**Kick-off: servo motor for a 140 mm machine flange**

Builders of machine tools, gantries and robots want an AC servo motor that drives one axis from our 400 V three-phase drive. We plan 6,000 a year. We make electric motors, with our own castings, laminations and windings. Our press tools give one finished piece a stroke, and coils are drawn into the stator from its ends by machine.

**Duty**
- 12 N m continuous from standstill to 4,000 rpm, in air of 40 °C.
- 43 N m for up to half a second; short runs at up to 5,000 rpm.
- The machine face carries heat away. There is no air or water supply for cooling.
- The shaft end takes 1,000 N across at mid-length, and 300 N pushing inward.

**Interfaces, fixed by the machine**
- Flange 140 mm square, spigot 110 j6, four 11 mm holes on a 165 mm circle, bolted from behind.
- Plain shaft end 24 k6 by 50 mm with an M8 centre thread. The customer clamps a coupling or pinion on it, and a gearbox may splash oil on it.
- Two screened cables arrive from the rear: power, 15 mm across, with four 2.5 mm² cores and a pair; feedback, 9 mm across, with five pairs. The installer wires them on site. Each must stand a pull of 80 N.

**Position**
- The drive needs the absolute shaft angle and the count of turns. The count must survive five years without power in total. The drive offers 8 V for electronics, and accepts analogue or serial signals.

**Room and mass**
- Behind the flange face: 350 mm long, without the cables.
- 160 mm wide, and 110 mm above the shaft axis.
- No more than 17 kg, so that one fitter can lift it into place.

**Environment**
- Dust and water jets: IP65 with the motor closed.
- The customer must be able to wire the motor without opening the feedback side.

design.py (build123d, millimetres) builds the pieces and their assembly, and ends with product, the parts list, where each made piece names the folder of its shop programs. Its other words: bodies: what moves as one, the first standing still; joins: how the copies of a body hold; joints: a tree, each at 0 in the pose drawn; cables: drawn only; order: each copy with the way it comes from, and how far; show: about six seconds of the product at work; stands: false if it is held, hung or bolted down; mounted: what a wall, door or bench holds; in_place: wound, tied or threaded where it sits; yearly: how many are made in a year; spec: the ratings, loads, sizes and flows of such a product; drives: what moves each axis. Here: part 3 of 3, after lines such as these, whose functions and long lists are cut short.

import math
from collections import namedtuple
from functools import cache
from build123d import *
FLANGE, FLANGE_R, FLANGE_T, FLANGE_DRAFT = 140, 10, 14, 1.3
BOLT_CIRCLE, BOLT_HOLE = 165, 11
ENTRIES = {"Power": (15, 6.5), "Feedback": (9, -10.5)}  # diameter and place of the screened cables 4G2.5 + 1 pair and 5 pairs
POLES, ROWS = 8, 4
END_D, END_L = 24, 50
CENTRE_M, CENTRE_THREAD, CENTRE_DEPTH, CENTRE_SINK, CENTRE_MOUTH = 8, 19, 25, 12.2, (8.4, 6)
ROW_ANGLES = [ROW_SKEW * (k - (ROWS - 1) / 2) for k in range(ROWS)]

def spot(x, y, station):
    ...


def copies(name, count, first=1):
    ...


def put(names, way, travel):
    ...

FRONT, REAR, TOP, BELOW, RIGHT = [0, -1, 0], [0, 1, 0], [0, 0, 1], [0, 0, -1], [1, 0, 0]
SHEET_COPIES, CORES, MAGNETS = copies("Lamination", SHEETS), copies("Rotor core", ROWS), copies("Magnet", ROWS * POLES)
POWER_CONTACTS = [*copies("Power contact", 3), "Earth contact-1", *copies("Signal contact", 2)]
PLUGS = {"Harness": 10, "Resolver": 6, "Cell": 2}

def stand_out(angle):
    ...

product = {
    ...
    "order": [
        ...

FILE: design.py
        {"group": "core pack", "steps": [
            {"put": [CORES[0]]},
            *[put(name, REAR, 20) for k in range(1, ROWS) for name in (f"Core pin-{k}", CORES[k])]]},
        # for a new front bearing, seal and circlip come out, and a puller in the flange's holes draws the front end off the shaft
        {"group": "rotor", "steps": [
            {"put": ["Shaft-1"]},
            *[put(name, REAR, 205) for name in ("Balance ring-1", "@core pack", "Balance ring-2")],
            *[put(name, stand_out(ROW_ANGLES[k // POLES] + 360 * k / POLES), 15) for k, name in enumerate(MAGNETS)],
            {"put": ["Rotor band-1"], "in_place": "wound"},
            put(["Rear bearing inner ring-1", "Rear bearing outer ring-1"], REAR, 60),
            put("@front end", FRONT, 90),
            put("Bearing circlip-1", FRONT, 70),
            put("Shaft seal-1", FRONT, 70)]},
        {"group": "rear end", "steps": [
            {"put": ["Rear shield-1"]},
            put("Lead grommet-1", REAR, 105),
            put("Dowel-2", FRONT, 20),
            put("Shield O-ring-2", FRONT, 20),
            put("Shim ring-1", FRONT, 25),
            put("Wave washer-1", FRONT, 25)]},
        {"group": "board", "steps": [{"put": ["Feedback board-1"]}, put([f"{name} header-1" for name in PLUGS], REAR, 10)]},
        {"group": "cell", "steps": [{"put": ["Cell clip-1"]}, put("Lithium cell-1", RIGHT, 25)]},
        {"group": "cover", "steps": [{"put": ["Feedback cover-1"]}, put("Cover O-ring-1", FRONT, 15)]},
        {"put": ["Housing-1"]},
        put("Stator pin-1", BELOW, 10),
        put("@stator", REAR, 185),
        put("@rotor", FRONT, 235),
        # the five leads, tied into one stiff tail with their contacts on, go through the grommet and are drawn up out of the box
        put("@rear end", REAR, 60),
        put(copies("Tie screw", 4), REAR, 210),
        put("Resolver key-1", TOP, 5),
        put(["Resolver stator-1", "Resolver rotor-1"], REAR, 105),
        put("Nut lock washer-1", REAR, 85),
        put("Resolver nut-1", REAR, 85),
        # phasing: direct current from U to V holds the rotor, the resolver's lead is on the test stand, and a pin spanner turns its stator
        # to zero before the screws are tightened; what error remains is measured on the running motor and kept in the board's memory
        put(copies("Resolver screw", 3), REAR, 95),
        put("Resolver guard-1", REAR, 85),
        put(copies("Board spacer", 3), REAR, 90),
        # the contacts are clicked in while the carrier is held over the box; the series' extraction tool frees them when the shield must come off
        {"group": "sockets", "steps": [{"put": ["Socket carrier-1"]}, put([f"{name} socket-1" for name in ENTRIES], TOP, 25), put(POWER_CONTACTS, BELOW, 30)]},
        put("@sockets", TOP, 60),
        put(copies("Carrier screw", 2), TOP, 25),
        put("Earth lug-1", REAR, 90),
        put("Earth screw-1", REAR, 100),
        put("@board", REAR, 45),
        put(copies("Board screw", 2), REAR, 45),
        put("@cell", REAR, 40),
        put("Clip screw-1", REAR, 45),
        put([f"{name} plug-1" for name in PLUGS], REAR, 40),
        put("@cover", REAR, 15),
        put(copies("Cover screw", 4), REAR, 20),
        put([f"{name} plug-1" for name in ENTRIES], TOP, 20),
        put("Box gasket-1", TOP, 20),
        put("Box lid-1", TOP, 20),
        put(copies("Lid screw", 4), TOP, 45),
        put("Entry gasket-1", REAR, 15),
        put("Entry plate-1", REAR, 15),
        put([f"{name} blind plug-1" for name in ENTRIES], REAR, 20),
        put(copies("Entry screw", 2), REAR, 20),
        put("Rating plate-1", RIGHT, 10),
        put(copies("Plate rivet", 2), RIGHT, 10),
        put(["Top label-1", "Flange label-1"], TOP, 10),
    ],
    "show": [{"move": {"shaft": 90}, "seconds": 0.8}, {"move": {"shaft": -90}, "seconds": 1}, {"move": {"shaft": 1080}, "seconds": 2.4, "steady": True},
             {"move": {"shaft": 0}, "seconds": 1.8}],
    "spec": {
        "size": [FLANGE, 363, 168], "grams": 14000, "volts": 400, "ip": 65,
        "mates": [["Front shield-1", f"PCD {BOLT_CIRCLE}"], ["Shaft-1", f"M{CENTRE_M}"]],
        "loads": [{"on": "Shaft-1", "newtons": 1000, "way": [0, 0, -1], "at": spot(0, 0, -END_L / 2)},
                  {"on": "Shaft-1", "newtons": 300, "way": REAR, "at": spot(0, 0, -END_L)}, {"joint": "shaft", "newton_metres": 43}],
    },
}
